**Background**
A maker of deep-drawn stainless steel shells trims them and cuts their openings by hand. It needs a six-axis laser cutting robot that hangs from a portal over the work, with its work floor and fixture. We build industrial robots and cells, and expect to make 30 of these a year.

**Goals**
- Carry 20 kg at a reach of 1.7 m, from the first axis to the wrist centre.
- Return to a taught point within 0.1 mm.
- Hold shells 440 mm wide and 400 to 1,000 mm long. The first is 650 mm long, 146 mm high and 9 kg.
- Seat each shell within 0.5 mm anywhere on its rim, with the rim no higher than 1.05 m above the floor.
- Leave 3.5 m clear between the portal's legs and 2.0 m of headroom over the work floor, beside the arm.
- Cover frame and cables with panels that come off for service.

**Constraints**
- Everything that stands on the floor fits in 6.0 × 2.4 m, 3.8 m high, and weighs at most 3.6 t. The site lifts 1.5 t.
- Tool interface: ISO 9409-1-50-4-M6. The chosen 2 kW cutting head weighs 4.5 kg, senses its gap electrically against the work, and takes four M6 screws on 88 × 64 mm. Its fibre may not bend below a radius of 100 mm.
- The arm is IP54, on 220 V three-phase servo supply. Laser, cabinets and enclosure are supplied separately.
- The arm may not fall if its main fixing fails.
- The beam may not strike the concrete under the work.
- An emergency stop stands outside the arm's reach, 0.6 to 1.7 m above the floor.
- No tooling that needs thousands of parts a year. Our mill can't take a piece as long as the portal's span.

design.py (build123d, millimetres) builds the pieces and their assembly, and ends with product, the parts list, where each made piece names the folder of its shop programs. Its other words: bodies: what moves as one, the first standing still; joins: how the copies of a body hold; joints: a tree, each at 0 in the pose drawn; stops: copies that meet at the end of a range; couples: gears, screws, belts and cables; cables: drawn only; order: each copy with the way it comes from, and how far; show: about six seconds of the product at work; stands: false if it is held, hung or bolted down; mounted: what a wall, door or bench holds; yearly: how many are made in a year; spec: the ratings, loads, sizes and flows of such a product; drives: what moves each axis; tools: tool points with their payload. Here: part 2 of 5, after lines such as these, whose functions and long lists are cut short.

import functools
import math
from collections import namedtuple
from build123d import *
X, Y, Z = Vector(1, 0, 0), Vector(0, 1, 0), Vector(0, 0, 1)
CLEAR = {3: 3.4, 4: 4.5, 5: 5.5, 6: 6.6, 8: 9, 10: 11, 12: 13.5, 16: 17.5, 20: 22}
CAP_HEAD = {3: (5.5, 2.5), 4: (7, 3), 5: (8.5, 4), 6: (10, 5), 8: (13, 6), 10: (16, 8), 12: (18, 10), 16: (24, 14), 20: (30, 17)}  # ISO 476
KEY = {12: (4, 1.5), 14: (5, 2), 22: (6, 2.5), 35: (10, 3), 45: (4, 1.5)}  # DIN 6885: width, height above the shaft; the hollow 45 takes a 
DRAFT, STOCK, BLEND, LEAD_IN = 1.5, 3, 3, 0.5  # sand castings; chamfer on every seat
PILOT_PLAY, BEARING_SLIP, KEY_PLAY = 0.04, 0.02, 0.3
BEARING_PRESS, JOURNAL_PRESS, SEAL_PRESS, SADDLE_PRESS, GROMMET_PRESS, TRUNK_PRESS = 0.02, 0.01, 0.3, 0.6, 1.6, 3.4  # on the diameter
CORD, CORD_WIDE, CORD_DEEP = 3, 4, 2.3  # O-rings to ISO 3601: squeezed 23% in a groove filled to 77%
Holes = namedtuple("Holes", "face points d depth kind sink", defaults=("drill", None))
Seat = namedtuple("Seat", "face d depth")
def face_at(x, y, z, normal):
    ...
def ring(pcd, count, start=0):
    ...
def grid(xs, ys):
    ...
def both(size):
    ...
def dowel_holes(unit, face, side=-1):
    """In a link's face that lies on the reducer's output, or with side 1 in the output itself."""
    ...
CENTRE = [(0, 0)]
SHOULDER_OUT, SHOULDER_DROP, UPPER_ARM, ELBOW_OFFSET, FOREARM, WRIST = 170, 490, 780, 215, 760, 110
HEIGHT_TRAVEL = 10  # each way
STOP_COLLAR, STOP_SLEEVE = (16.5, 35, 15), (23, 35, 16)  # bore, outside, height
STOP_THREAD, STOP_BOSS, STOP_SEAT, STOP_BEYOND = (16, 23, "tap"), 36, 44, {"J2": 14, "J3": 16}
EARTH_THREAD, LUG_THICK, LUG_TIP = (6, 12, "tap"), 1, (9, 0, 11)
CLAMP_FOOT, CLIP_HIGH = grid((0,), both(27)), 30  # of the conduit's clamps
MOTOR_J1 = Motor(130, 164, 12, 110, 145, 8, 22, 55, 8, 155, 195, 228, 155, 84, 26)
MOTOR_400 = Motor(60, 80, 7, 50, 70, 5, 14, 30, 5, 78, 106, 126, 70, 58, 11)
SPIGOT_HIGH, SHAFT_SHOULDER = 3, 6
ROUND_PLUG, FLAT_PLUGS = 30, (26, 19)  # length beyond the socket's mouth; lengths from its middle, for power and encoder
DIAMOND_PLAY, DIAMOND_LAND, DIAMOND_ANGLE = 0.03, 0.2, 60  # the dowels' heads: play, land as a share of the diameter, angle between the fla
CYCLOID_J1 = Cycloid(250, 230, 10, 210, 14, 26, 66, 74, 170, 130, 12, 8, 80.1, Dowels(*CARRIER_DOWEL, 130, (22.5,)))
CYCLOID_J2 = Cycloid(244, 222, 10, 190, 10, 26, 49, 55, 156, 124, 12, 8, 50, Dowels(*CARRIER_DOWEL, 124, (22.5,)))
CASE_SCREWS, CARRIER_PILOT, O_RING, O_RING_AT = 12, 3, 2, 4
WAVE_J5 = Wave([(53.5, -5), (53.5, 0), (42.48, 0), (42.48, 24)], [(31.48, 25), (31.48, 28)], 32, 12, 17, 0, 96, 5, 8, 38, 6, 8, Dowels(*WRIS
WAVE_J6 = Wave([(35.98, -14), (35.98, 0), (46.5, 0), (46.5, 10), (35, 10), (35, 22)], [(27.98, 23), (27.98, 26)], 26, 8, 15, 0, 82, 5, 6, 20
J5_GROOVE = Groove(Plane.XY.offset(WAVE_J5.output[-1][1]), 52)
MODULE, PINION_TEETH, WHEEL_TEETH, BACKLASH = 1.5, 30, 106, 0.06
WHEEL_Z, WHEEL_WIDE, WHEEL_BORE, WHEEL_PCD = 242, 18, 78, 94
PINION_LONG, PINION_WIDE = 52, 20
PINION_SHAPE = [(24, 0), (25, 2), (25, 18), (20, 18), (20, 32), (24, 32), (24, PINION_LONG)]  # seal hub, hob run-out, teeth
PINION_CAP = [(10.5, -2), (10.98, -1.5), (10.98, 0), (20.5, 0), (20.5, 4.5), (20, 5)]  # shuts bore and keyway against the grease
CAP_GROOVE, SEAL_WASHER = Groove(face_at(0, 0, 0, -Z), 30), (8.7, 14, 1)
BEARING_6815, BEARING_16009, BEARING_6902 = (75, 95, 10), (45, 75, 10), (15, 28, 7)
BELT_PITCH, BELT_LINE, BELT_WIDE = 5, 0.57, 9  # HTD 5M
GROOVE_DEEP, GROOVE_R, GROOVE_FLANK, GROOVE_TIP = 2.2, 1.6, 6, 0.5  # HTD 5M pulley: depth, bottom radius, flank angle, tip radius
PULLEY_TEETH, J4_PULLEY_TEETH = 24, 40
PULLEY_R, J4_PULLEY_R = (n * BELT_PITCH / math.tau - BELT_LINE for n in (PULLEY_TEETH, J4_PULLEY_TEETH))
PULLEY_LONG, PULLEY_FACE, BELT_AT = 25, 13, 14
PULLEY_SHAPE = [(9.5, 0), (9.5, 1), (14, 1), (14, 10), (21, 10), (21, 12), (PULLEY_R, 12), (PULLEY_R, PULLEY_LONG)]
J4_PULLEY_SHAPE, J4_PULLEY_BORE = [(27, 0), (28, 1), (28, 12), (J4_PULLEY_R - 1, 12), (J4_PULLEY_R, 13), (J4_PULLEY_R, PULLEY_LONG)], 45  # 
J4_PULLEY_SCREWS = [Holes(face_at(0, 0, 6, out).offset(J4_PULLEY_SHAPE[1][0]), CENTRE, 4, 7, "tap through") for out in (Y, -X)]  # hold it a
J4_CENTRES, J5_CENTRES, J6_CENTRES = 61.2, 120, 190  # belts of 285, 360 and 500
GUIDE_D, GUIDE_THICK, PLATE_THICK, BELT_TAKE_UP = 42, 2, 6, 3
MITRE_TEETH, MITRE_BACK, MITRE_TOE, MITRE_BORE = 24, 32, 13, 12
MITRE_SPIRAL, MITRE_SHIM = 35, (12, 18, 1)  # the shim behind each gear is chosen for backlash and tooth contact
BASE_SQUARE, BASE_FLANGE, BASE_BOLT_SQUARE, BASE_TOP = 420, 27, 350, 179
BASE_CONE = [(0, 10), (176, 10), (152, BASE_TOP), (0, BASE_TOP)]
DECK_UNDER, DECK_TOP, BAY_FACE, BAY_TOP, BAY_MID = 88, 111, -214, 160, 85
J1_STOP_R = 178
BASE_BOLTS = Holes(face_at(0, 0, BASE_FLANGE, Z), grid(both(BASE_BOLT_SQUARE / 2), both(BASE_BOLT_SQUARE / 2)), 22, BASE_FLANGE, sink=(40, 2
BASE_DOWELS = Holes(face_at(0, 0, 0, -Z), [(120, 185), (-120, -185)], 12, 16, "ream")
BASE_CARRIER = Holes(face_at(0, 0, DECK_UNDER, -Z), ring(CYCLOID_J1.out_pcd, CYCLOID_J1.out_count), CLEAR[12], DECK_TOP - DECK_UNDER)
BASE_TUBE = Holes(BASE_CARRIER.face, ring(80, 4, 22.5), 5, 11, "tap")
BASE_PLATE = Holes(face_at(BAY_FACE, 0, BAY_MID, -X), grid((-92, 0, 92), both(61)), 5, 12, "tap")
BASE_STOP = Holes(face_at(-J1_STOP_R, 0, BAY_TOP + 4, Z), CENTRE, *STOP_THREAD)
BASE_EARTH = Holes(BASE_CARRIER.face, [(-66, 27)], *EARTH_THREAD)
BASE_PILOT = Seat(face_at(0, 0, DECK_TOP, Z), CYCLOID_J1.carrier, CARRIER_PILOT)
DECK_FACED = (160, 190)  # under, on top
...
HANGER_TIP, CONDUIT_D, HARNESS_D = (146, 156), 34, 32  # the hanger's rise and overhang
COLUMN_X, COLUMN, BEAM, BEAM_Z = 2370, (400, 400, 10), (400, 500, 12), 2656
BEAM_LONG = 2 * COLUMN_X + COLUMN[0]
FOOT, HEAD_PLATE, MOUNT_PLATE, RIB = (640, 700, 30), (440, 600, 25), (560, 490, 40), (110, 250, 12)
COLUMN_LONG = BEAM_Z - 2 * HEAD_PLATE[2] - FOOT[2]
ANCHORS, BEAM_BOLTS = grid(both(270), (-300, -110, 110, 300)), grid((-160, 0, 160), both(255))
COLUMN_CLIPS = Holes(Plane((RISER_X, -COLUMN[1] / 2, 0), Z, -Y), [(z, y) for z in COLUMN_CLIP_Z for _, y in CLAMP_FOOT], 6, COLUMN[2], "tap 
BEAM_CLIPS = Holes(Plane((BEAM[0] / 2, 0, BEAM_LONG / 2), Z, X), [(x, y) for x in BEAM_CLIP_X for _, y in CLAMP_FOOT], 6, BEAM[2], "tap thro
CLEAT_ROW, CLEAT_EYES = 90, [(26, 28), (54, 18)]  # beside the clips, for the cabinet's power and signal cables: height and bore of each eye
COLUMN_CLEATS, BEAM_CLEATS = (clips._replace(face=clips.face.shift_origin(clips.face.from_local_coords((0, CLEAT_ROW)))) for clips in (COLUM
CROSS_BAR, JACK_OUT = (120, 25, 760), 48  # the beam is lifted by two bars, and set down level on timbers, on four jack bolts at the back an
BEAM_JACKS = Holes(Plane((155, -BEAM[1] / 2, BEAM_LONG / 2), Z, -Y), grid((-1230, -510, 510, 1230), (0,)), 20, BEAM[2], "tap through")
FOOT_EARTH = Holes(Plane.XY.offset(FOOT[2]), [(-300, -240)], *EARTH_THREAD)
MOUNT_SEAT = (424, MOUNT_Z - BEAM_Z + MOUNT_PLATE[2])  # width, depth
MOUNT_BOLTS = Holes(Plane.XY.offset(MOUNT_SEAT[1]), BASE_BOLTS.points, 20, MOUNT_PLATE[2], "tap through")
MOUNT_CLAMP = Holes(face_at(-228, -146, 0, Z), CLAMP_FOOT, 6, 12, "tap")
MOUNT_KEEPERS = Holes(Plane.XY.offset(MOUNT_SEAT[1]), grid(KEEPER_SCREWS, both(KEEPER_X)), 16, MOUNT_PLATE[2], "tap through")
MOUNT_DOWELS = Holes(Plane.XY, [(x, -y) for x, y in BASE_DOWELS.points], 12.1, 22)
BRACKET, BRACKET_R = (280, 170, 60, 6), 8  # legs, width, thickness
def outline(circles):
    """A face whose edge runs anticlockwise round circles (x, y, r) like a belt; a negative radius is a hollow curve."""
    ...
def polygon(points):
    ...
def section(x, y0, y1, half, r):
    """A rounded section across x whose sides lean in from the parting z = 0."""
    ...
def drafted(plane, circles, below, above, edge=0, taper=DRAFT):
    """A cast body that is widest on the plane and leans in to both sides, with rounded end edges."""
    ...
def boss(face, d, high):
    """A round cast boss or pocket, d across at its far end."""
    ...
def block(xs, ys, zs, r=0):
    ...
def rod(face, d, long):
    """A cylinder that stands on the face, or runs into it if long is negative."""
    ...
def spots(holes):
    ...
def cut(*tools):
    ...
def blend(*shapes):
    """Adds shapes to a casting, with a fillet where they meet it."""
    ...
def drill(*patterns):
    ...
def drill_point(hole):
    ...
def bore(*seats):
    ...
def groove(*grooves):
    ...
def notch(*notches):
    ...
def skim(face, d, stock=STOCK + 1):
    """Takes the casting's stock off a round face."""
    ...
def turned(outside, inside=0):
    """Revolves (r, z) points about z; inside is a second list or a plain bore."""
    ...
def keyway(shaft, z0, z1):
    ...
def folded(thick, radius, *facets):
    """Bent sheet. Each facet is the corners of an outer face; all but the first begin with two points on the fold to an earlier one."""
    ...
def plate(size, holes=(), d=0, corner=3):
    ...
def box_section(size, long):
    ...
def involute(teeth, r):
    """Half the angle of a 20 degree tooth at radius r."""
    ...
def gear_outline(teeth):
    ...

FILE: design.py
# ================================================================ castings: skin and cored rooms as cast, then the machining
# The aluminium links are solution treated and aged to T6 before they are machined; the ductile iron is used as cast.
@functools.cache
def base_skin():
    with BuildPart() as skin:
        turned(BASE_CONE[1:-1])
        fillet(skin.edges().sort_by(Axis.Z)[-1], 14)
        add(drafted(Plane.XY.offset(-STOCK), [(x, y, (BASE_SQUARE - BASE_BOLT_SQUARE) / 2) for x, y in BASE_BOLTS.points[::-1]], 0, BASE_FLANGE + STOCK, 3))
        fillet(skin.edges().filter_by(GeomType.CIRCLE).filter_by_position(Axis.Z, BASE_FLANGE - 0.1, BASE_FLANGE + 0.1).sort_by(SortBy.RADIUS)[-1], 10)
        blend(drafted(Plane.XY.offset(-STOCK), [(x, y, 6) for x, y in grid((-100, BAY_FACE), both(98))], 0, BAY_TOP + STOCK, 1.5))  # connector bay
        add(boss(BASE_STOP.face.offset(-6), STOP_BOSS, 6 + STOCK))
    return skin.part


@functools.cache
def base_rooms():
    with BuildPart() as under:
        turned([(164, -STOCK - 10), (151, DECK_UNDER - STOCK)])
        fillet(under.edges().sort_by(Axis.Z)[-1], 10)
        add(Pos(0, 0, BAY_MID) * block((BAY_FACE - 25, -170), both(BAY_WINDOW[0] / 2), both(BAY_WINDOW[1] / 2), 8))
        add(block((BAY_FACE + 17, -110), both(89), (BASE_FLANGE - 5, BAY_TOP - 16), 8) - Solid.make_cone(177, 142, BAY_TOP))
        add(block((-190, -120), both(70), (BAY_MID - BAY_WINDOW[1] / 2 + 1, DECK_UNDER - 8), 8))
        cut(block((BAY_FACE + 14, -130), both(STOP_BOSS / 2), (BAY_TOP - 31, BAY_TOP), 4))  # rib under the stop
    with BuildPart() as well:  # the J1 reducer turns in it
        turned([(130, DECK_TOP + STOCK), (133, BASE_TOP + 10)])
        fillet(well.edges().sort_by(Axis.Z)[0], 8)
    return under.part, well.part


def make_base():
    with BuildPart() as part:
        add(base_skin())
        cut(*base_rooms())
        split(bisect_by=Plane.XY)
        split(bisect_by=BASE_PLATE.face, keep=Keep.BOTTOM)
        skim(BASE_CARRIER.face, DECK_FACED[0])
        skim(BASE_PILOT.face, DECK_FACED[1])
        skim(BASE_STOP.face, STOP_SEAT)
        bore(BASE_PILOT, *BASE_BORES)
        groove(FOOT_GROOVE, DECK_GROOVE)
        drill(BASE_BOLTS, BASE_DOWELS, BASE_CARRIER, BASE_CLOCKING, BASE_TUBE, BASE_PLATE, BASE_STOP, BASE_EARTH, BASE_GREASE)
        drill(*BASE_DUCTS)
        cut(*[drill_point(hole) for hole in BASE_DUCTS[:2]])
        notch(BASE_NOTCH)
    return part.part


@functools.cache
def turret_skin():
    middle, fall = J2_FACE.offset(-J2_SEAT), 170 * math.tan(math.radians(DRAFT))
    with BuildPart() as skin:
        extrude(Plane.XY.offset(200) * outline(DECK_PLAN), 110)
        extrude(Plane.YZ * polygon([(0, 207), (170, 207 + fall), (170, 306 - fall), (0, 306), (-170, 306 - fall), (-170, 207 + fall)]), 200, both=True, mode=Mode.INTERSECT)
        blend(rod(J1_FACE.offset(STOCK), 2 * TURRET_R - 6, -40))
        for z in TURRET_BEADS:
            turned([(TURRET_R, z - 7), (TURRET_R + 7, z - 3), (TURRET_R + 7, z + 3), (TURRET_R, z + 7)])
        add(drafted(Plane.XZ, CHEEK_SIDE, *CHEEK, 7))
        blend(drafted(Plane.XZ, [(J1_STOP_R, z, 11) for z in (TURRET_FOOT + 11.5, 215)], -10, 10))  # meets the stop on the base
        loft([Plane.XZ.offset(out) * outline(circles) for out, circles in BUTTRESS.items()])
        blend(boss(middle, CYCLOID_J2.d + 8, J2_SEAT + STOCK))
        x, y = J2_STOPS[0]
        blend(drafted(middle, [(x, y, 21), (0.75 * x, 0.75 * y, 27)], -14, 14, 4))  # ear for the rear stop
        add([boss(spot.offset(-15), STOP_BOSS, 15 + STOCK) for spot in spots(TURRET_STOPS)])
        cut(boss(face_at(SHOULDER_OUT, 100, SHOULDER_DROP, -Y), J2_RECESS, 100 + J2_MOTOR_SEAT - STOCK))
    return skin.part


@functools.cache
def turret_rooms():
    with BuildPart() as chamber:  # for the J1 gears
        extrude(Plane.XY.offset(220) * outline([(0, 0, 122), (*J1_MOTOR_AT, 72), (-90, 0, 60)]), CHAMBER_TOP - 220)
        fillet(chamber.edges().filter_by(Plane.XY), 8)
        add(rod(J1_FACE.offset(15), 202, -70))
    with BuildPart() as room:  # for the J2 input gear
        add(boss(face_at(SHOULDER_OUT, -30, SHOULDER_DROP, Y), J2_ROOM, 30 - J2_WALL))
        fillet(room.edges().sort_by(Axis.Y)[-1], BLEND)
    return chamber.part, drafted(Plane.XZ.offset(sum(CHEEK) / 2), CHEEK_POCKET, -35, 35, 10), room.part


def make_turret():
    with BuildPart() as part:
        add(turret_skin())
        cut(*turret_rooms())
        split(bisect_by=J1_FACE, keep=Keep.BOTTOM)
        extrude(TURRET_BOX.face * outline(DECK_FACED_PLAN), 10, Z, mode=Mode.SUBTRACT)
        skim(J2_FACE, J2_FACED)
        for spot in spots(TURRET_STOPS):
            skim(spot, STOP_SEAT)
        skim(J2_MOTOR_FACE, J2_RECESS - 4)
        bore(*TURRET_J1_SEATS, *TURRET_J1_MOTOR_SEATS, TURRET_J2_SEAT, *TURRET_J2_MOTOR_SEATS)
        drill(TURRET_J1, TURRET_J2, TURRET_J1_MOTOR, TURRET_J2_MOTOR, TURRET_STOPS, TURRET_BOX, TURRET_GUARD, TURRET_GREASE, TURRET_J2_GREASE, TURRET_J2_DUCT)
        notch(*TURRET_NOTCHES)
    return part.part


@functools.cache
def upper_arm_skin():
    parting = Plane.XY.offset(ARM_PARTING)
    with BuildPart() as skin:
        add([drafted(parting, ARM_PLAN, -60, 0), drafted(parting, ARM_PLAN, 0, 120, taper=3)])
        flanks = skin.part
        side = extrude(Plane.XZ * outline(ARM_SIDE), 150, both=True, mode=Mode.INTERSECT)
        fillet([e for e in new_edges(flanks, side, combined=skin.part) if flanks.shell().distance_to(e @ 0.5) < 0.01], 7)
        blend(drafted(parting, [(*J2_DOG, 27), (100, -55, 32)], -42, 6, 3))
        blend(Solid.make_cone(20.5, 13.5, 30, face_at(*J2_DOG, 80, -Z)), boss(face_at(*J2_DOG, 60, -Z), 28, 24))
        blend(Solid.make_loft([Wire.make_circle(r, face_at(J3_DOG[0], J3_DOG[1] + inward, z, Z)) for z, r, inward in J3_DOG_ROWS], ruled=True))
        blend(boss(face_at(UPPER_ARM, 0, 112, -Z), 160, 112 - ARM_J3_FACE + STOCK))
    return skin.part


@functools.cache
def upper_arm_room():
    with BuildPart() as room:
        for x, wide, z0, z1, corner in ARM_TUNNEL:
            with BuildSketch(face_at(x, 0, (z0 + z1) / 2, X)):
                RectangleRounded(wide, z1 - z0, corner)
        loft(ruled=True)
        for face, circles in ARM_POCKETS:
            add(drafted(Plane.XY.offset(240), [(x, y, r + 4) for x, y, r in circles], face + ARM_FLOOR + STOCK - 240, 0, 4))
    return room.part


def make_upper_arm():
    with BuildPart() as part:
        add(upper_arm_skin())
        cut(upper_arm_room())
        for pilot, outer, inner in zip(ARM_PILOTS, ARM_HUBS, ARM_FACED):
            skim(pilot.face, outer, STOCK + 0.5)
            skim(face_at(*pilot.face.offset(-ARM_FLOOR).origin, Z), inner)
        bore(*ARM_PILOTS)
        groove(*ARM_GROOVES)
        drill(ARM_J2, ARM_J3, *ARM_CLOCKING, *ARM_GREASE, ARM_EARTH, ARM_CLAMPING)
        notch(*ARM_NOTCHES)
    return part.part


@functools.cache
def elbow_skin():
    with BuildPart() as skin:
        turned([(ELBOW_R - 3, ELBOW_END), (ELBOW_R, 0), (ELBOW_R - 1.5, J3_SEAT + STOCK)])
        fillet(skin.edges().sort_by(Axis.Z)[0], 6)
        loft([section(*row) for row in ELBOW_ROWS])
        blend(drafted(Plane.XY, ELBOW_NECK, -46, 46, 8))
        x, y = J3_STOPS[1]
        blend(drafted(Plane.XY, [(x, y, 21), (0.7 * x, 0.7 * y, 24)], -8, 46, 2))  # ear for the rear stop
        add([boss(spot.offset(-22), STOP_BOSS, 22 + STOCK) for spot in spots(ELBOW_STOPS)])
        blend(drafted(ELBOW_BOX.face.offset(-35), [(x, y, 10) for x, y in ELBOW_BOX.points[::-1]], 0, 35 + STOCK))
        blend(drafted(ELBOW_GROMMETS.face.offset(-20), [(x, y, 16) for x, y in ELBOW_GROMMETS.points], 0, 20 + STOCK))
        blend(drafted(Plane.XY, [(x, y, 6) for x, y in grid((16, -16), (ELBOW_PAD + 2, -90))], -70, 48))
        cut(boss(face_at(0, 0, ELBOW_END - 5, Z), J3_RECESS, J3_MOTOR_SEAT - 2 * STOCK - ELBOW_END + 5))
        cut(boss(face_at(0, 0, J3_SEAT + 5, -Z), J3_ROOM, J3_SEAT + 5 - J3_WALL))
    return skin.part


@functools.cache
def elbow_rooms():
    with BuildPart() as room:
        loft([section(*row) for row in ELBOW_ROOM])
        fillet(room.faces().filter_by(Plane.YZ).edges(), BLEND)
        extrude(section(ELBOW_BACK - 15, *ELBOW_MOUTH), 40, X)
        add(rod(J4_FACE.offset(15), ELBOW_J4_SEAT.d - 2 * STOCK, -45))
    return room.part, drafted(Plane.XY, ELBOW_POCKET, -19, 19, 5)


def make_elbow():
    with BuildPart() as part:
        add(elbow_skin())
        cut(*elbow_rooms())
        cut(block((ELBOW_BACK - 10, ELBOW_BACK), (92, 320), both(110)))
        for face, d in ((J4_FACE, 210), (ELBOW_BOX.face, BOX_FACED), (ELBOW_GROMMETS.face, GROMMETS_FACED)):
            skim(face, d)
        skim(J3_MOTOR_FACE, J3_RECESS - 4, 2 * STOCK + 1)
        skim(J3_FACE, J3_FACED, ELBOW_SIDE - J3_SEAT)
        for spot in spots(ELBOW_STOPS):
            skim(spot, STOP_SEAT)
        cut(block(both(30), (ELBOW_PAD - 10, ELBOW_PAD), (-80, 60)))
        bore(ELBOW_J3_SEAT, ELBOW_J4_SEAT, ELBOW_WINDOW, *ELBOW_MOTOR_SEATS)
        drill(ELBOW_J3, ELBOW_J3_MOTOR, ELBOW_J4, ELBOW_DOWEL, ELBOW_STOPS, ELBOW_BOX, ELBOW_GROMMETS, ELBOW_COVER, ELBOW_HANGER, ELBOW_GREASE, ELBOW_DUCT)
        notch(ELBOW_NOTCH)
    return part.part


@functools.cache
def elbow_cover_skin():
    with BuildPart() as skin:
        add(drafted(COVER_RIM, [(x, y, 48) for x, y in COVER_CORNERS], 0, COVER_FLANGE + STOCK, 2))
        blend(drafted(Plane.XY, [(x, y, 33) for x, y in COVER_CORNERS], 0, COVER_DEEP, 18, taper=6))
    return skin.part


def elbow_cover_room():
    return drafted(COVER_RIM, [(x, y, 33 - COVER_WALL) for x, y in COVER_CORNERS], 0, COVER_DEEP + STOCK - COVER_WALL, 13, taper=6)


def make_elbow_cover():
    with BuildPart() as part:
        add(elbow_cover_skin())
        cut(elbow_cover_room())
        split(bisect_by=Plane.XY)
        drill(BACK_COVER_HOLES)
    return part.part


@functools.cache
def forearm_skin():
    wide, back, front = FORK_FACE + STOCK + 1, FOREARM_ROOT - STOCK, FOREARM_ROOT + FOREARM_FLANGE + 2
    throat = [(FORK_THROAT + 10, side * (FORK_GAP - 10), -10) for side in (-1, 1)]
    prong = lambda side: (90, side * (wide + FORK_GAP) / 2, (wide - FORK_GAP) / 2)
    with BuildPart() as skin:
        add(drafted(Plane.XY, [(-270, 10 - wide, 10), prong(-1), *throat, prong(1), (-270, wide - 10, 10)], -70, 70))
        extrude(Plane.XZ * outline(FORK_SIDE), 80, both=True, mode=Mode.INTERSECT)
        loft([section(*row) for row in FOREARM_FLARE])
        blend(drafted(FOREARM_CLAMP.face.offset(-8), [(x, y, 15) for x, y in FOREARM_CLAMP.points], 0, 8 + STOCK))
        with BuildSketch():
            with BuildLine():
                Spline(*FOREARM_TUBE)
                Polyline(FOREARM_TUBE[-1], (-270, 45), (-270, 0), (back, 0), (back, FOREARM_FLANGE_R), (front, FOREARM_FLANGE_R), FOREARM_TUBE[0])
            make_face()
        revolve(axis=Axis.X)
        fillet(skin.edges().filter_by(GeomType.CIRCLE).filter_by_position(Axis.X, FOREARM_TUBE[0][0] - 0.1, FOREARM_TUBE[0][0] + 0.1), BLEND - LEAD_IN)
    return skin.part


@functools.cache
def forearm_room():
    x0, x1, high = MOTOR_BAY
    with BuildPart() as room:
        revolve(polygon([(FOREARM_BORE[0][0], 0), *FOREARM_BORE, (FOREARM_BORE[-1][0], 0)]), Axis.X)
        add(block((x0 - 4, x1 + 1), both(42), both(FORK_R - 9), 10))
        add(block((x0, x1), both(FORK_FACE + 14), both(high / 2), 5))
    return room.part


def make_forearm():
    with BuildPart() as part:
        add(forearm_skin())
        cut(forearm_room())
        split(bisect_by=FOREARM_J4.face, keep=Keep.BOTTOM)
        cut(*[block((-260, 70), sorted((side * FORK_FACE, side * 80)), both(70)) for side in (-1, 1)])
        with BuildSketch(face_at(FOREARM_ROOT + FOREARM_FLANGE, 0, 0, X)):  # seat of the screw heads
            Circle(FOREARM_FLANGE_R + 2)
            Circle(FOREARM_NECK, mode=Mode.SUBTRACT)
        extrude(amount=STOCK, mode=Mode.SUBTRACT)
        skim(FOREARM_CLAMP.face, 90)
        bore(*FOREARM_SEATS, *FORK_BORES)
        drill(FOREARM_CLAMP, FOREARM_J4, FOREARM_CLOCKING, FORK_J5, *FORK_PLATES, *FORK_COVERS)
        notch(*FOREARM_NOTCHES)
    return part.part


def wrist_cover_skin():
    return drafted(COVER_RIM, FORK_SIDE, 0, SIDE_COVER_DEEP + STOCK, 11)


def wrist_cover_room():
    with BuildPart() as room:
        add(drafted(COVER_RIM, [(x, y, r - 4.5) for x, y, r in FORK_SIDE], 0, SIDE_COVER_DEEP + STOCK - 4.5, 7))
        cut(*[boss(face_at(x, y, SIDE_COVER_DEEP, -Z), SIDE_COVER_BOSS, SIDE_COVER_DEEP + STOCK) for x, y in COVER_POINTS])
        fillet(room.edges(Select.NEW).filter_by_position(Axis.Z, 0, SIDE_COVER_DEEP), BLEND)
    return room.part


def make_wrist_cover():
    with BuildPart() as part:
        add(wrist_cover_skin())
        cut(wrist_cover_room())
        split(bisect_by=Plane.XY)
        drill(SIDE_COVER_HOLES)
    return part.part


@functools.cache
def wrist_housing_skin():
    with BuildPart() as skin:
        add(rod(WRIST_FACES[1].offset(STOCK), 2 * WRIST_HUB_R, -(WRIST_IDLE_SIDE + WRIST_DRIVE_SIDE + 2 * STOCK)))
        add(drafted(Plane.XY, [(x, y, 4) for x, y in grid((60, -60), (1.1 - WRIST_IDLE_SIDE, WRIST_DRIVE_SIDE - 1.1))], -60, 60), mode=Mode.INTERSECT)
        with BuildSketch():
            with BuildLine():
                Spline((0, 34), (25, 42), (48, WRIST_R), tangents=((1, 0.35), (1, 0)))
                Polyline((48, WRIST_R), (WRIST_FRONT + STOCK, WRIST_R), (WRIST_FRONT + STOCK, 0), (0, 0), (0, 34))
            make_face()
        revolve(axis=Axis.X)
        fillet(skin.edges(Select.NEW), BLEND)
        add(drafted(Plane.XY, [(x, y, 4) for x, y in grid((WRIST_FRONT - 1.1, -60), both(60))], -60, 60), mode=Mode.INTERSECT)
    return skin.part


def make_wrist_housing():
    with BuildPart() as part:
        add(wrist_housing_skin())
        split(bisect_by=WRIST_FACES[2], keep=Keep.BOTTOM)
        for face in WRIST_FACES[:2]:
            skim(face, WRIST_FACED, 12)
        bore(*WRIST_SEATS)
        drill(WRIST_J5, WRIST_CLOCKING, WRIST_TRUNNION, WRIST_J6, *WRIST_PORTS)
        notch(*WRIST_NOTCHES)
    return part.part


# ================================================================ turned, milled and cut pieces of the arm
def make_j1_pinion():
    with BuildPart() as part:
        turned(PINION_SHAPE[:-2], MOTOR_J1.shaft)
        extrude(Plane.XY.offset(PINION_LONG - PINION_WIDE) * gear_outline(PINION_TEETH), PINION_WIDE)
        cut(rod(Plane.XY, MOTOR_J1.shaft, PINION_LONG))
        keyway(MOTOR_J1.shaft, 0, PINION_LONG)
    return part.part


def make_pinion_washer():
    with BuildPart() as part:
        turned(PINION_CAP, CLEAR[8])
        groove(CAP_GROOVE)
    return part.part


WHEEL_HOLES = Holes(face_at(0, 0, WHEEL_WIDE, Z), ring(WHEEL_PCD, 6), CLEAR[6], WHEEL_WIDE)


def make_j1_wheel():
    with BuildPart() as part:
        extrude(gear_outline(WHEEL_TEETH), WHEEL_WIDE)
        bore(Seat(face_at(0, 0, 0, -Z), WHEEL_BORE, WHEEL_WIDE))
        drill(WHEEL_HOLES)
    return part.part


def make_ring(inside, outside, thick):
    with BuildPart() as part:
        with BuildSketch():
            Circle(outside / 2)
            Circle(inside / 2, mode=Mode.SUBTRACT)
        extrude(amount=thick)
    return part.part


def make_stop_collar():
    return make_ring(*STOP_COLLAR)


def make_stop_sleeve():
    return make_ring(*STOP_SLEEVE)


def make_cable_tube():
    with BuildPart() as part:
        turned(TUBE_OUTSIDE, TUBE_INSIDE)
        drill(TUBE_HOLES)
    return part.part

def make_j4_housing():
    with BuildPart() as part:
        turned(J4_OUTSIDE, J4_INSIDE)
        cut(block((-90, 0), both(J4_BELT_GAP / 2), (J4_BACK, J4_BULKHEAD)))
        drill(J4_RING, J4_DOWEL, J4_CASE, J4_PLATE)
        notch(J4_NOTCH)
    return part.part


def make_cable_sleeve():
    with BuildPart() as part:
        turned(SLEEVE_OUTSIDE, SLEEVE_INSIDE)
    return part.part


def pulley_rim(radius, teeth):
    with BuildSketch(mode=Mode.PRIVATE) as rim:
        Circle(radius)
        with PolarLocations(radius - GROOVE_DEEP + GROOVE_R, teeth):
            add(outline([(0, 0, GROOVE_R), (2, 0, GROOVE_R + 2 * math.sin(math.radians(GROOVE_FLANK)))]), mode=Mode.SUBTRACT)
        fillet([v for v in rim.vertices() if math.hypot(v.X, v.Y) > radius - 0.01], GROOVE_TIP)
    return rim.sketch.face()


def belt_grooves(radius, teeth):
    between_teeth = Face(Wire.make_circle(radius + 1), [pulley_rim(radius, teeth).outer_wire()])
    extrude(Plane.XY.offset(PULLEY_LONG) * between_teeth, PULLEY_FACE, -Z, mode=Mode.SUBTRACT)


def make_pulley():
    with BuildPart() as part:
        turned(PULLEY_SHAPE, MOTOR_400.shaft)
        belt_grooves(PULLEY_R, PULLEY_TEETH)
        keyway(MOTOR_400.shaft, 0, PULLEY_LONG)
    return part.part


def make_j4_pulley():
    with BuildPart() as part:
        turned(J4_PULLEY_SHAPE, J4_PULLEY_BORE)
        belt_grooves(J4_PULLEY_R, J4_PULLEY_TEETH)
        keyway(J4_PULLEY_BORE, 0, PULLEY_LONG)
        drill(*J4_PULLEY_SCREWS)
    return part.part


def make_belt_guide():
    return make_ring(CLEAR[5], GUIDE_D, GUIDE_THICK)


PLATE_MOTOR = Holes(face_at(0, 0, PLATE_THICK, Z), ring(MOTOR_400.pcd, 4, 45), MOTOR_400.screw, PLATE_THICK, "tap through")


def motor_plate(shape, slots):
    """The motor is screwed to it, and it slides on its slots to tension the belt."""
    with BuildPart() as part:
        with BuildSketch() as blank:
            Polygon(*shape, align=None)
            fillet(blank.vertices(), 4)
            Circle(MOTOR_400.spigot / 2 + 0.15, mode=Mode.SUBTRACT)
            with Locations(*slots):
                SlotCenterToCenter(BELT_TAKE_UP, CLEAR[5], mode=Mode.SUBTRACT)
        extrude(amount=PLATE_THICK)
        drill(PLATE_MOTOR)
    return part.part


def mirrored(half):
    return half + [(x, -y) for x, y in half[::-1]]


def make_wrist_motor_plate():
    return motor_plate(mirrored([(31, 32), (21, 54), (-21, 54), (-31, 32)]), PLATE_SLOTS)


def make_j4_motor_plate():
    """A fork, which leaves the J4 pulley and its belt in sight and reach."""
    return motor_plate(mirrored([(33, 42), (113, 42), (113, 59), (8, 59), (-31, 32)]), [(x + J4_CENTRES, y) for x, y in J4_PLATE.points])


def make_trunnion():
    with BuildPart() as part:
        turned(TRUNNION_OUTSIDE, TRUNNION_INSIDE)
        cut(*[Pos(0, 0, at) * make_ring(d, d + 10, wide) for d, at, wide in (CIRCLIP_GROOVE, TRUNNION_GROOVE)])
        drill(TRUNNION_HOLES)
    return part.part


def key_seat(shaft, middle, long):
    wide, high = KEY[shaft]
    return Plane((shaft / 2 + high - wide, 0, middle), Z, X)


def make_key(shaft, long):
    with BuildPart() as part:
        with BuildSketch():
            SlotOverall(long, KEY[shaft][0])
        extrude(amount=KEY[shaft][0])
    return part.part


def keyed(shaft, middle, long):
    return key_seat(shaft, middle, long).location * make_key(shaft, long)


def make_bevel_shaft():
    with BuildPart() as part:
        turned(BEVEL_SHAFT)
        cut(*[keyed(*key) for key in SHAFT_KEYS])
        drill(SHAFT_END)
    return part.part


def make_tool_flange():
    with BuildPart() as part:
        turned(FLANGE_OUTSIDE, FLANGE_INSIDE)
        drill(FLANGE_FIXING, FLANGE_CLOCKING, FLANGE_TOOL, FLANGE_DOWEL)
        notch(FLANGE_NOTCH)
    return part.part


def make_head_adapter():
    with BuildPart() as part:
        add(plate(ADAPTER, corner=ADAPTER_CORNER))
        add(rod(Plane.XY, ADAPTER_SPIGOT[0], -ADAPTER_SPIGOT[1]))
        chamfer(part.edges().sort_by(Axis.Z)[0], LEAD_IN)
        drill(ADAPTER_FLANGE, ADAPTER_HEAD, ADAPTER_DOWEL)
    return part.part


def make_connector_plate():
    with BuildPart() as part:
        add(plate(PANEL, BASE_PLATE.points, CLEAR[5], 6))
        with BuildSketch():
            for han in SOCKETS:
                with Locations(han.at):
                    RectangleRounded(han.cut, SOCKET_CUT, 3)
        extrude(amount=PANEL[2], mode=Mode.SUBTRACT)
        drill(PANEL_SOCKETS, PANEL_STANDOFFS)
    return part.part


def make_connector_gasket():
    with BuildPart() as part:
        add(plate((*PANEL[:2], GASKET), BASE_PLATE.points, GASKET_STOP[1], 6))
        cut(plate((*BAY_WINDOW, GASKET), corner=8))
    return part.part


def make_battery_board():
    with BuildPart() as part:
        add(plate(BOARD, BOARD_SCREWS, 3.2))
        drill(Holes(face_at(*CELL_HOLDER, BOARD[2], Z), HOLDER_PEGS, 2.65, BOARD[2]))
    return part.part


def make_harness_guard():
    back, front, wall, roof, toe, thick = -42, 21, -50, 92, -88, BRACKET[3]
    with BuildPart() as part:
        folded(thick, BRACKET_R, [(back, wall, 0), (front, wall, 0), (front, wall, roof), (back, wall, roof)],
               [(back, wall, roof), (front, wall, roof), (front, 36, roof), (-4, 36, roof), (back, -2, roof)])
        split(bisect_by=Plane.XY.offset(20))
        folded(thick, BRACKET_R, [(back, wall + thick, 0), (front, wall + thick, 0), (front, wall + thick, 20), (back, wall + thick, 20)],
               [(back, wall + thick, 0), (front, wall + thick, 0), (front, toe, 0), (back, toe, 0)])
        drill(Holes(face_at(0, 0, thick, Z), TURRET_GUARD.points, CLEAR[6] + 0.4, thick))
    return part.part


def saddle_blank():
    wide, high, thick = SADDLE
    with BuildPart() as part:
        with BuildSketch(Plane.YZ) as blank:
            Rectangle(wide, high, align=(Align.CENTER, Align.MAX))
            fillet(blank.vertices().group_by(Axis.Y)[0], 12)
            with Locations((0, -SADDLE_DROP)):
                Circle((HARNESS_D - SADDLE_PRESS) / 2, mode=Mode.SUBTRACT)
            Polygon((-HARNESS_D / 2, -high), (HARNESS_D / 2, -high), (SADDLE_MOUTH / 2 - 2, -SADDLE_DROP), (2 - SADDLE_MOUTH / 2, -SADDLE_DROP), align=None, mode=Mode.SUBTRACT)
        extrude(amount=thick / 2, both=True)
    return part.part


def make_harness_saddle():
    with BuildPart() as part:
        add(saddle_blank())
        drill(SADDLE_THREADS)
    return part.part


def make_conduit_hanger():
    rise, overhang = HANGER_TIP
    with BuildPart() as part:
        folded(BRACKET[3], BRACKET_R, [(-28, 0, 2), (-28, 0, -58), (-28, 16 - rise, -overhang - 14), (-28, -rise, -overhang - 8), (-28, -rise, -overhang + 12), (-28, -22, 2)],
               [(-28, 0, 2), (-28, 0, -58), (14, 0, -58), (14, 0, 2)])
        drill(Holes(face_at(0, -BRACKET[3], 0, -Y), ELBOW_HANGER.points, CLEAR[6], BRACKET[3]))
        drill(Holes(face_at(-28, 16 - rise, 2 - overhang, -X), CENTRE, 14, BRACKET[3]))
    return part.part


# ================================================================ servo motors: the flange face is z = 0 and the shaft points to +z
def motor_inside(motor):
    """Journal and rotor diameters, and where the two bearings stand."""
    return motor.shaft + 3 + 2 * (motor.shaft > 20), round(motor.square * 0.52), (-14, 4 - motor.stator)


def motor_frame(motor):
    """The square frame, relieved along its corners for the fixing screws."""
    with BuildSketch() as frame:
        Rectangle(motor.square, motor.square)
        across = motor.pcd - CAP_HEAD[motor.screw][0] - 2
        Rectangle(across, across, rotation=45, mode=Mode.INTERSECT)
    return frame.sketch


def motor_socket(motor, k):
    """The foot of the keyed socket for power with brake (0) or for the encoder (1), and the end of its plug, where the lead leaves."""
    foot = face_at(0, (motor.square, motor.cap)[k] / 2, -(motor.socket, (motor.brake + motor.encoder) / 2)[k], Y)
    flat = motor.square == MOTOR_400.square
    return foot, face_at(-FLAT_PLUGS[k], foot.origin.Y + 0.6 * motor.plug, foot.origin.Z, -X) if flat else foot.offset(motor.plug + ROUND_PLUG)


def mated_plug(motor, k):
    """A socket with its plug on: a round one with a coupling ring, or a flat one that lies across the small frame."""
    (foot, end), sunk = motor_socket(motor, k), 2 * k
    if end.z_dir == foot.z_dir:
        d = motor.plug - 6 * k
        add([rod(end, d, -ROUND_PLUG - motor.plug - sunk), rod(foot.offset(motor.plug), d + 3, 10)])
    else:
        add([Pos(foot.origin) * block(xs, (low, motor.plug), both(half)) for xs, low, half in ((both(7), -sunk, 7.5), ((-FLAT_PLUGS[k], -7), 1, 6.5))])


def make_stator(motor):
    journal, drum, seats = motor_inside(motor)
    with BuildPart() as part:
        with BuildSketch():
            Rectangle(motor.square, motor.square)
            Circle(motor.corners / 2, mode=Mode.INTERSECT)
        extrude(amount=-motor.flange)
        extrude(motor_frame(motor), -motor.stator)
        if motor.socket > motor.stator:  # a duct brings the socket out of the elbow's recess
            add(block(both(motor.plug / 2 + 1), (motor.square / 2, motor.square / 2 + 8), (-motor.brake, 12 - motor.stator)))
        mated_plug(motor, 0)
        turned([((motor.spigot - PILOT_PLAY) / 2, 0), ((motor.spigot - PILOT_PLAY) / 2, SPIGOT_HIGH - LEAD_IN), (motor.spigot / 2 - LEAD_IN, SPIGOT_HIGH)])
        cut(rod(Plane.XY.offset(SPIGOT_HIGH), journal + 1, -motor.brake), rod(Plane.XY.offset(seats[1]), journal + 12, seats[0] + 8 - seats[1]),
            rod(Plane.XY.offset(seats[1] + 8), drum + 1, seats[0] - seats[1] - 8))
        drill(Holes(Plane.XY, ring(motor.pcd, 4, 45), CLEAR[motor.screw], motor.flange))
    return part.part


def make_rotor(motor):
    journal, drum, seats = motor_inside(motor)
    with BuildPart() as part:
        add(rod(Plane.XY.offset(motor.reach), motor.shaft, -motor.reach))
        chamfer(part.edges().sort_by(Axis.Z)[-1], LEAD_IN)
        add([rod(Plane.XY.offset(SHAFT_SHOULDER), journal, -SHAFT_SHOULDER - motor.brake - 6), rod(Plane.XY.offset(seats[1] + 8.05), journal + 4, seats[0] - seats[1] - 8.1),
             rod(Plane.XY.offset(seats[1] + 11), drum, seats[0] - seats[1] - 14)])
        add([rod(Plane.XY.offset(-motor.stator - 8), 0.7 * motor.square, -4), rod(Plane.XY.offset(-motor.brake - 6), 0.6 * motor.cap, -1.5)])  # brake disc, code disc
        add(keyed(motor.shaft, (motor.reach + SHAFT_SHOULDER) / 2, motor.reach - SHAFT_SHOULDER - 4))
        cut(rod(Plane.XY.offset(motor.reach), motor.end_screw, -2.5 * motor.end_screw))
    return part.part


def make_motor_bearing(motor):
    journal = motor_inside(motor)[0]
    return make_ring(journal + 0.06, journal + 12, 8)


def make_brake(motor):
    with BuildPart() as part:
        extrude(Plane.XY.offset(-motor.stator) * motor_frame(motor), motor.stator - motor.brake)
        cut(rod(Plane.XY, motor_inside(motor)[0] + 2, -motor.brake), rod(Plane.XY.offset(-motor.stator - 7.7), 0.7 * motor.square + 2, -4.6))
    return part.part


def make_encoder(motor):
    with BuildPart() as part:
        add(rod(Plane.XY.offset(-motor.brake), motor.cap, motor.brake - motor.encoder))
        fillet(part.edges().sort_by(Axis.Z)[0], motor.cap / 14)
        mated_plug(motor, 1)
        cut(rod(Plane.XY.offset(-motor.brake), 0.7 * motor.cap, -10))
    return part.part


# ================================================================ reducers, with even screw circles, and their teeth, pins, cranks and output seals left out
def cycloid_inside(unit):
    """Where the two main bearings and the two lobed discs stand, and the carrier's posts."""
    rear, front = 2 - unit.pilot_deep, unit.end - 14
    return (rear, front), (rear + 14, rear + 25), ring((unit.bore + unit.carrier) / 2, 6)


def pilot_groove(d):
    cut(Pos(0, 0, -O_RING_AT - 0.7 * O_RING) * make_ring(d - 1.6 * O_RING, d + 2, 1.4 * O_RING))


def make_cycloid_case(unit):
    (rear, front), _, _ = cycloid_inside(unit)
    pilot, lip, race = (unit.pilot - PILOT_PLAY) / 2, unit.carrier / 2 + 0.5, unit.carrier / 2 + 8
    with BuildPart() as part:
        turned([(pilot - LEAD_IN, -unit.pilot_deep), (pilot, LEAD_IN - unit.pilot_deep), (pilot, 0), (unit.d / 2, 0), (unit.d / 2, unit.flange - 2), (unit.d / 2 - 2, unit.flange),
                (unit.pilot / 2, unit.flange), (unit.pilot / 2, unit.end)],
               [(lip, -unit.pilot_deep), (lip, rear), (race, rear), (race, rear + 12), (race - 2, rear + 12), (race - 2, front), (race, front), (race, front + 12), (lip, front + 12), (lip, unit.end)])
        pilot_groove(unit.pilot)
        drill(Holes(Plane.XY.offset(unit.flange), ring(unit.pcd, CASE_SCREWS), CLEAR[unit.screw], unit.flange))
    return part.part


def make_o_ring(pilot):
    with BuildPart() as part:
        Torus(pilot / 2 - 0.4 * O_RING, O_RING / 2)
    return part.part


def carrier_threads(unit):
    return Holes(Plane.XY.offset(unit.out), ring(unit.out_pcd, unit.out_count), unit.out_screw, 21)


def make_cycloid_carrier(unit):
    (rear, front), discs, posts = cycloid_inside(unit)
    r = (unit.carrier - PILOT_PLAY) / 2
    with BuildPart() as part:
        turned([(r, -unit.pilot_deep), (r, rear - 0.05), (r - 6, rear - 0.05), (r - 6, discs[0] - 1)], unit.bore)
        turned([(r - 6, discs[1] + 11), (r - 6, front + 12.05), (r, front + 12.05), (r, unit.out - LEAD_IN), (r - LEAD_IN, unit.out)], unit.bore)
        add([rod(face_at(x, y, discs[0] - 1, Z), 24, 23) for x, y in posts])
        threads = carrier_threads(unit)
        drill(threads, dowel_holes(unit, threads.face, 1))
        if unit is CYCLOID_J1:  # the grease's way past the centre gear
            drill(Holes(threads.face, ring(unit.bore, 3, 30), 8, unit.out + unit.pilot_deep))
    return part.part


def make_main_bearing(unit):
    return make_ring(unit.carrier - 11.98, unit.carrier + 16, 12)


def make_cycloid_disc(unit):
    with BuildPart() as part:
        with BuildSketch():
            Circle(unit.carrier / 2 + 5)
            with PolarLocations(unit.carrier / 2 + 6, 39):
                Circle(4, mode=Mode.SUBTRACT)
            with Locations(*cycloid_inside(unit)[2]):
                Circle(12, mode=Mode.SUBTRACT)
            Circle(unit.bore / 2 + 1, mode=Mode.SUBTRACT)
        extrude(amount=10)
    return part.part


def make_centre_gear():
    """The hollow input of the J1 reducer, on the turret's z."""
    journal, end = (BEARING_6815[0] + JOURNAL_PRESS) / 2, CHAMBER_TOP + BEARING_6815[2]
    with BuildPart() as part:
        turned([(40, DECK_TOP + 2), (40, WHEEL_Z - 14), (55, WHEEL_Z - 14), (55, WHEEL_Z), ((WHEEL_BORE - PILOT_PLAY) / 2, WHEEL_Z), ((WHEEL_BORE - PILOT_PLAY) / 2, CHAMBER_TOP),
                (journal, CHAMBER_TOP), (journal, end - 1), (journal - LEAD_IN, end)], TUBE_D + 4)
        drill(WHEEL_THREADS)
    return part.part


WHEEL_THREADS = Holes(Plane.XY.offset(WHEEL_Z), WHEEL_HOLES.points, 6, 14)


def make_input_gear(motor, seal):
    """Sleeve and pinion of a cycloidal reducer, on its motor's z."""
    with BuildPart() as part:
        turned([(seal[0] / 2 - 1, SHAFT_SHOULDER), (seal[0] / 2, SHAFT_SHOULDER + 2), (seal[0] / 2, motor.reach + 5), (13, motor.reach + 5), (13, motor.reach + 20)], CLEAR[motor.end_screw])
        cut(rod(Plane.XY, motor.shaft, motor.reach + 1))
        keyway(motor.shaft, 0, motor.reach + 1)
    return part.part


def wave_threads(unit):
    """Tapped holes in the output, and the case's fixing holes."""
    flange = [z for r, z in unit.case if r > unit.pcd / 2]
    case = Holes(face_at(0, 0, min(flange), -Z), ring(unit.pcd, unit.count, 180 / unit.count), *((unit.screw, 14) if unit.bore else (CLEAR[unit.screw], max(flange) - min(flange))))
    return Holes(Plane.XY.offset(unit.output[-1][1]), ring(unit.out_pcd, unit.out_count), unit.out_screw, 13), case


def make_wave_case(unit):
    (_, back), (r, front) = unit.case[0], unit.case[-1]
    with BuildPart() as part:
        turned(unit.case, [(unit.neck / 2 + 0.03, back), (unit.neck / 2 + 0.03, back + 7), (unit.cup, back + 7), (unit.cup, front - 9), (r - 4, front - 9), (r - 4, front - 2), (unit.cup, front - 2), (unit.cup, front)])
        drill(wave_threads(unit)[1])
        if unit is WAVE_J6:
            pilot_groove(WRIST_SEATS[2].d)
    return part.part


def make_roller_bearing(unit):
    return make_ring(2 * unit.cup - 7.94, 2 * unit.case[-1][0] - 8, 7)


def make_flexspline(unit):
    back, front, cup = unit.case[0][1], unit.case[-1][1], unit.cup - 0.3
    with BuildPart() as part:
        turned([(cup, back + 8), (cup, front - 9.03), (unit.cup - 4, front - 9.03), (unit.cup - 4, front - 1.97), (cup, front - 1.97), (cup, unit.output[0][1]), *unit.output],
               [(cup - 1, back + 8), (cup - 1, unit.floor), *[(unit.bore / 2, z) for z in (unit.floor, unit.output[-1][1])]])
        threads = wave_threads(unit)[0]
        drill(threads, dowel_holes(unit, threads.face, 1))
        if unit is WAVE_J5:
            groove(J5_GROOVE)
    return part.part


def make_wave_generator(unit, shaft, shoulder, end):
    """The oval cam with its input shaft, which runs back from shoulder to end."""
    with BuildPart() as part:
        turned([(shaft / 2 - LEAD_IN, end), (shaft / 2, end + LEAD_IN), (shaft / 2, shoulder), (unit.neck / 2, shoulder), (unit.neck / 2, unit.floor - 0.1)])
        with BuildSketch(Plane.XY.offset(unit.floor - 0.1)):
            Ellipse(unit.cup - 1.4, unit.cup - 2.2)
        extrude(amount=unit.case[0][1] + 7.2 - unit.floor)
        if unit.bore:
            cut(rod(Plane.XY.offset(end), unit.bore, unit.floor - end), *[Rot(Z=turn) * block((shaft / 2 - 0.5, shaft), both(8), (end, end + 12)) for turn in (90, 180)])
        if unit is WAVE_J6:  # its key goes in after the gear's shim
            cut(Pos(0, 0, -WRIST_FRONT) * keyed(*SHAFT_KEYS[0]))
        else:
            add(keyed(shaft, (shoulder + end) / 2, shoulder - end - 5))
        if unit is WAVE_J5:
            drill(J5_INPUT_THREAD)
    return part.part


J5_INPUT_THREAD = Holes(face_at(0, 0, -MOTOR_400.reach, -Z), CENTRE, 5, 12.5)


def make_mitre_gear(hand):
    """Module 1.5, 24 teeth; the apex of its cones is the origin. hand: 1 for a right-hand spiral, -1 for a left."""
    pitch, lean = MODULE * MITRE_TEETH / 2, math.sqrt(0.5)
    flank = [(pitch + h * MODULE * lean, involute(MITRE_TEETH / lean, pitch / lean + h * MODULE) / lean - 0.2, pitch - h * MODULE * lean) for h in (-1.6, -0.6, 0.2, 1)]
    heel = [Vector(r, r * math.radians(side * angle), z) for side in (-1, 1) for r, angle, z in flank[::-side]]
    root = 1.25 * MODULE * lean
    toe = MITRE_TOE / (pitch + root)
    twist = hand * math.degrees(math.tan(math.radians(MITRE_SPIRAL)) / lean)
    with BuildPart() as part:
        turned([((pitch - root) * toe, MITRE_TOE), (pitch - root, pitch + root), (14, 2 * pitch - 14), (14, MITRE_BACK - MITRE_SHIM[2])], MITRE_BORE)
        tooth = loft([Rot(Z=twist * math.log(f / 0.85)) * polygon([p * f for p in heel]) for f in (0.72, 0.85, 0.98)], mode=Mode.PRIVATE)
        with PolarLocations(0, MITRE_TEETH):
            add(tooth)
        keyway(MITRE_BORE, 0, MITRE_BACK)
        drill(MITRE_SCREW)
    return part.part


MITRE_SCREW = Holes(face_at(-14, 0, 26.5, -X), CENTRE, 4, 9)


def make_belt(centres, large):
    with BuildPart() as part:
        with BuildSketch():
            add(outline([(0, 0, PULLEY_R + 1.7), (centres, 0, large + 1.7)]))
            add(outline([(0, 0, PULLEY_R + 0.02), (centres, 0, large + 0.02)]), mode=Mode.SUBTRACT)
        extrude(amount=BELT_WIDE)
    return part.part


# ================================================================ other bought parts
def make_inner_ring(size):
    return make_ring(size[0], size[0] + 0.32 * (size[1] - size[0]), size[2])


def make_outer_ring(size):
    return make_ring(size[0] + 0.32 * (size[1] - size[0]) + 0.06, *size[1:])


def make_seal(size, wall=2):
    shaft, outside, wide = size[0] / 2, (size[1] + SEAL_PRESS) / 2, size[2]
    with BuildPart() as part:
        turned([(outside, 0), (outside, wide), (outside - wall, wide), (outside - wall, wall), (shaft + 1.5 * wall, wall), (shaft + wall, wide - wall / 2)],
               [(shaft + wall / 2, 0), (shaft, wide - 1.5 * wall), (shaft, wide - wall / 2)])
    return part.part


def hexagon(face, across, long, mode=Mode.ADD):
    extrude(face * polygon(ring(across / math.cos(math.pi / 6), 6)), long, mode=mode)


def shank(d, long):
    tip = min(0.12 * d, 0.6)
    return [(d / 2 - tip, -long), (d / 2, tip - long), (d / 2, 0)]


def make_cap_screw(d, long):
    head, key = CAP_HEAD[d]
    with BuildPart() as part:
        turned([*shank(d, long), (head / 2, 0), (head / 2, 0.9 * d), (head / 2 - 0.1 * d, d)])
        hexagon(Plane.XY.offset(d), key, -0.55 * d, Mode.SUBTRACT)
    return part.part


def make_washer_screw(d, long, washer):
    """A cap screw whose thread is rolled after its washer is on; the washer's underside is z = 0."""
    with BuildPart() as part:
        add([Pos(0, 0, washer[2]) * make_cap_screw(d, long), make_ring(*washer)])
    return part.part


def make_button_screw(d, long):
    head, key = {5: (9.5, 3), 6: (10.5, 4)}[d]
    with BuildPart() as part:
        turned([*shank(d, long), (head / 2, 0), (head / 2, 0.08 * d), (0.4 * head, 0.34 * d), (0.24 * head, 0.55 * d)])
        hexagon(Plane.XY.offset(0.55 * d), key, -0.33 * d, Mode.SUBTRACT)
    return part.part


def make_bolt(d, long):
    with BuildPart() as part:
        turned(shank(d, long))
        hexagon(Plane.XY, 1.5 * d, 0.625 * d)
    return part.part


def make_set_screw(d, long):
    with BuildPart() as part:
        turned(shank(d, long))
        hexagon(Plane.XY, d / 2, -0.6 * d, Mode.SUBTRACT)
    return part.part


def make_nut(d, across, high):
    with BuildPart() as part:
        hexagon(Plane.XY, across, high)
        Hole(d / 2)
    return part.part


def make_pin(d, long):
    with BuildPart() as part:
        add(rod(Plane.XY, d, long))
        chamfer(part.edges().sort_by(Axis.Z)[-1], 0.6)
    return part.part


def make_diamond_pin(d, long):
    """The round half is pressed into a link. The head only clocks the reducer, and leaves the centring to its pilot."""
    land, r = DIAMOND_LAND * d / 2, (d - DIAMOND_PLAY) / 2
    tip = math.sqrt(r ** 2 - land ** 2) + land / math.tan(math.radians(DIAMOND_ANGLE / 2))
    waist = tip * math.tan(math.radians(DIAMOND_ANGLE / 2))
    with BuildPart() as part:
        add(make_pin(2 * r, long))
        extrude(polygon([(waist, 0), (0, tip), (-waist, 0), (0, -tip)]), long, mode=Mode.INTERSECT)
        add(rod(Plane.XY, d + JOURNAL_PRESS, long / 2))
    return part.part


def make_circlip():
    with BuildPart() as part:
        with BuildSketch():
            with Locations((-1, 0)):
                Circle(25)
            with Locations(*grid((23.2,), both(5.5))):
                Circle(3.2)
                Circle(1.25, mode=Mode.SUBTRACT)
            Circle(CIRCLIP_GROOVE[0] / 2, mode=Mode.SUBTRACT)
            Rectangle(30, 4, align=(Align.MIN, Align.CENTER), mode=Mode.SUBTRACT)
        extrude(amount=1.75)
    return part.part


def make_grease_plug():
    with BuildPart() as part:
        turned([*shank(10, 10), (7, 0), (7, 3)])
        hexagon(Plane.XY.offset(3), 5, -5, Mode.SUBTRACT)
    return part.part


def make_face_ring(inside, cord=CORD):
    with BuildPart() as part:
        Torus((inside + cord) / 2, cord / 2)
    return part.part


def make_earth_lug():
    with BuildPart() as part:
        extrude(outline([(0, 0, 6), (*LUG_TIP[:2], 3)]), LUG_THICK)
        add(rod(face_at(*LUG_TIP, Z), 5.5, -LUG_TIP[2]))
        Hole(3.2)
    return part.part


# Standoff and nut are blind, so that no hole is left open in the connector plate. The undercuts that clinch them are not drawn
def make_standoff():
    with BuildPart() as part:
        add(rod(Plane.XY, PANEL_STANDOFFS.d, STANDOFF))
        cut(rod(STANDOFF_THREAD.face, STANDOFF_THREAD.d, -STANDOFF_THREAD.depth))
    return part.part


def make_socket_nut():
    with BuildPart() as part:
        add([rod(Plane.XY, 8, -9), rod(SOCKET_THREAD.face, PANEL_SOCKETS.d, -SOCKET_THREAD.depth)])
        cut(rod(SOCKET_THREAD.face, SOCKET_THREAD.d, -SOCKET_THREAD.depth))
    return part.part


def make_grommet(hole, cable_d):
    r = (hole + GROMMET_PRESS) / 2
    with BuildPart() as part:
        turned([(r - 1.5, -12), (r, -9), (r, 0), (r + 2.5, 0), (r + 1.5, 4)], cable_d)
    return part.part


def make_trunk_grommet():
    """Shuts the base's end of the J1 tube and grips both trunks, which twist beyond it."""
    bore_r = (TUBE_D + TRUNK_PRESS) / 2 - TUBE_WALL
    with BuildPart() as part:
        turned([(TUBE_D / 2 - 1, -4), (TUBE_D / 2, 0), (bore_r, 0), (bore_r, TRUNK_GRIP - 5), (bore_r - 2.5, TRUNK_GRIP)])
        drill(*[Holes(face_at(0, side, -4, -Z), CENTRE, d, TRUNK_GRIP + 4) for d, side in TRUNKS])
    return part.part


def socket_lever(half, pivot, reach):
    """A stirrup along x that locks the hood, on its two pivots."""
    stirrup = block((pivot - 6, reach + 5), both(half + 2.5), (12, 24)) - block((pivot - 7, reach), both(half), (11, 25))
    return stirrup + [rod(face_at(pivot, side * (half - 1), 18, side * Y), 8, 8) for side in (-1, 1)]


def make_socket(han):
    long, wide = han.cut / 2 - 0.5, SOCKET_CUT / 2 - 0.5
    with BuildPart() as part:
        add([plate((han.flange, SOCKET_WIDE, 4), grid(both(han.screws / 2), both(SOCKET_SCREWS / 2)), CLEAR[4]), block(both(long + 2.5), both(wide + 4), (1, 29), 3)])
        cut(plate((han.cut + 6, SOCKET_CUT + 6, SOCKET_RECESS)))
        add(block(both(long), both(wide), (-SOCKET_DEEP, 6), 3))
        cut(block(both(long), both(wide), (20, 30)))
        if han is POWER_SOCKET:
            add([Rot(Z=turn) * socket_lever(wide + 4, long - 20, han.flange / 2 + 3) for turn in (0, 180)])
        else:
            add(Rot(Z=-90) * socket_lever(long + 2.5, 0, wide + 9))
    return part.part


def make_socket_gasket(han):
    with BuildPart() as part:
        add(plate((han.cut + 5, SOCKET_CUT + 5, SOCKET_GASKET)))
        cut(plate((han.cut, SOCKET_CUT, SOCKET_GASKET)))
    return part.part


JUNCTION_INLET = Plane((-72, -84, TURRET_TOP + 42), Z, (0.6, -0.8, 0))


def make_junction_box():
    xs, ys, high = JUNCTION
    with BuildPart() as part:
        add(block(xs, ys, (0, high), 5))
        add(Pos(0, 0, -TURRET_TOP) * rod(JUNCTION_INLET, HARNESS_D + 10, -38))
        drill(Holes(Plane.XY.offset(high), TURRET_BOX.points, CLEAR[6], high, sink=(12, high - 10)))
    return part.part


BOX_INLET = Plane((0, -24, INLET_BOX[2] + 12), X, (0, -0.8, 0.6))


def make_inlet_box():
    with BuildPart() as part:
        add(plate(INLET_BOX, corner=8))
        fillet(part.edges().group_by(Axis.Z)[-1], 2)
        add(rod(BOX_INLET, HARNESS_D + 8, -48))
        drill(Holes(Plane.XY.offset(INLET_BOX[2]), ELBOW_BOX.points, CLEAR[5], INLET_BOX[2], sink=(10, 10)))
    return part.part


def make_conduit_clamp(middle, play=0):
    """A hinged ring on a foot with two screw holes. Its rib grips the conduit's corrugation; with play it is smooth, and the conduit slides"""
    d = CONDUIT_D + play
    with BuildPart() as part:
        add(plate((30, 70, 6), CLAMP_FOOT, CLEAR[6]))
        add(rod(face_at(middle.origin.X / 9, 0, 0, Z), 28, middle.origin.Z))
        add(rod(middle.offset(-12), d + 9, 24))
        cut(rod(middle.offset(-20), d, 40))
        if play:
            cut(*[middle.location * turn * Solid.make_cone(d / 2, d / 2 + 4, 12, Plane.XY.offset(4)) for turn in (Rot(), Rot(X=180))])
    return part.part


def make_cable_cleat():
    with BuildPart() as part:
        add(plate((30, 70, 6), CLAMP_FOOT, CLEAR[6]))
        add(block(both(12), both(19), (0, 70), 4))
        drill(*[Holes(face_at(12, 0, z, X), CENTRE, d, 24) for z, d in CLEAT_EYES])
    return part.part


def make_head_drive():
    """The slit conduit ends in the hinged clamp on its back; fibre and hoses are laid in from the side, and run on in the open."""
    with BuildPart() as part:
        add(block(both(56), both(40), (0, HEAD_DRIVE), 4))
        cut(block(both(HEAD_SLIDE), both(24), (HEAD_DRIVE - 16, HEAD_DRIVE - 6)), block(both(HEAD_SLIDE), both(14), (HEAD_DRIVE - 8, HEAD_DRIVE)))
        add([rod(HEAD_CLAMP, CONDUIT_D + 14, -40), rod(HEAD_GLAND, 13, -12)])
        cut(rod(HEAD_CLAMP, CONDUIT_D, -40))
        drill(HEAD_THREADS)
    return part.part


HEAD_CLAMP, HEAD_GLAND = face_at(-77, 30, HEAD_DRIVE / 2, Y), face_at(-20, 50, 16, Y)
HEAD_THREADS = Holes(face_at(0, 0, 0, -Z), ADAPTER_HEAD.points, 6, 12)


def on_beam(x):
    return face_at(x, 0, HEAD_AXIS, X)


def make_head_body():
    half = HEAD_BODY / 2
    with BuildPart() as part:
        add(block((HEAD_BACK, 62), both(half), (HEAD_AXIS - half, HEAD_AXIS + half), 5))
        add([rod(on_beam(62), 50, 24), block((84, HEAD_FRONT), both(half - 2), (HEAD_AXIS - half + 2, HEAD_AXIS + half - 2), 3)])  # focusing barrel, drawer of the cover glass
        add(block((90, 102), both(18), (HEAD_AXIS, HEAD_AXIS + half + 2), 1))
        add([rod(face_at(40, y, HEAD_AXIS + half, Z), 12, 6) for y in both(15)])  # beam centring screws
        slide = both(HEAD_SLIDE - HEIGHT_TRAVEL)
        add([block(slide, both(23.95), (HEAD_DRIVE - 15.95, HEAD_DRIVE - 6.05)), block(slide, both(13.95), (HEAD_DRIVE - 8, HEAD_DRIVE + 5))])
        cut(rod(on_beam(HEAD_BACK), 25, HEAD_FRONT - HEAD_BACK))
    return part.part


def make_collimator():
    with BuildPart() as part:
        turned([(19, HEAD_COLLIMATOR), (19, HEAD_BACK - 10), (24, HEAD_BACK - 8), (24, HEAD_BACK)], 25)
    return part.part


def make_fibre_socket():  # QBH
    with BuildPart() as part:
        turned([(9, HEAD_SOCKET - 30), (11, HEAD_SOCKET), (20, HEAD_SOCKET), (23, HEAD_SOCKET + 4), (23, HEAD_COLLIMATOR - 4), (19, HEAD_COLLIMATOR)])
    return part.part


def make_sensor_cone():
    with BuildPart() as part:
        turned([(20, HEAD_FRONT), (20, HEAD_FRONT + 8), (11, HEAD_FRONT + 24), (10, HEAD_TIP - 26), (8, HEAD_TIP - 22)], [(12.5, HEAD_FRONT), (3, HEAD_TIP - 22)])
    return part.part


def make_nozzle():
    with BuildPart() as part:
        turned([(7, HEAD_TIP - 22), (7, HEAD_TIP - 16), (2, HEAD_TIP)], [(3, HEAD_TIP - 22), (0.75, HEAD_TIP)])
    return part.part


def make_gas_block():
    with BuildPart() as part:
        add(block((-8, 42), (HEAD_BODY / 2, HEAD_BODY / 2 + 24), (HEAD_AXIS - 16, HEAD_AXIS + 24), 2))
    return part.part


def make_gap_amplifier():
    with BuildPart() as part:
        add([rod(face_at(96, HEAD_BODY / 2 - 2, HEAD_AXIS, Y), 14, 40), block((70, 108), (62, 122), (HEAD_AXIS - 13, HEAD_AXIS + 13), 3)])
    return part.part

# ================================================================ portal frame
def make_column():
    with BuildPart() as part:
        add(box_section(COLUMN, COLUMN_LONG))
        drill(COLUMN_CLIPS, COLUMN_CLEATS)
    return part.part


def make_beam():
    with BuildPart() as part:
        add(box_section(BEAM, BEAM_LONG))
        drill(BEAM_CLIPS, BEAM_CLEATS, BEAM_JACKS)
    return part.part


def make_cross_bar():
    with BuildPart() as part:
        Box(*CROSS_BAR, align=(Align.CENTER, Align.CENTER, Align.MIN))
    return part.part


def make_foot_plate():
    with BuildPart() as part:
        add(plate(FOOT, ANCHORS, CLEAR[20], 20))
        drill(FOOT_EARTH)
    return part.part


def make_head_plate():
    return plate(HEAD_PLATE, BEAM_BOLTS, CLEAR[20], 20)


def gusset(size, land):
    wide, high, thick = size
    with BuildPart() as part:
        with BuildSketch():
            Polygon((0, 0), (wide, 0), (wide, land), (land, high), (0, high), align=None)
        extrude(amount=thick)
    return part.part


def make_foot_rib():
    return gusset(RIB, 20)


def mounting_blank():
    return Pos(0, 0, MOUNT_SEAT[1] - MOUNT_PLATE[2]) * plate((MOUNT_PLATE[1], MOUNT_PLATE[0], MOUNT_PLATE[2]), corner=20)


def make_mounting_plate():
    """On the base's axes: the machined seat is z = 0."""
    wide, deep = MOUNT_SEAT
    with BuildPart() as part:
        add(mounting_blank())
        cut(block(both(300), both(wide / 2), (0, deep)))
        drill(MOUNT_BOLTS, MOUNT_DOWELS, MOUNT_KEEPERS, MOUNT_CLAMP)
    return part.part
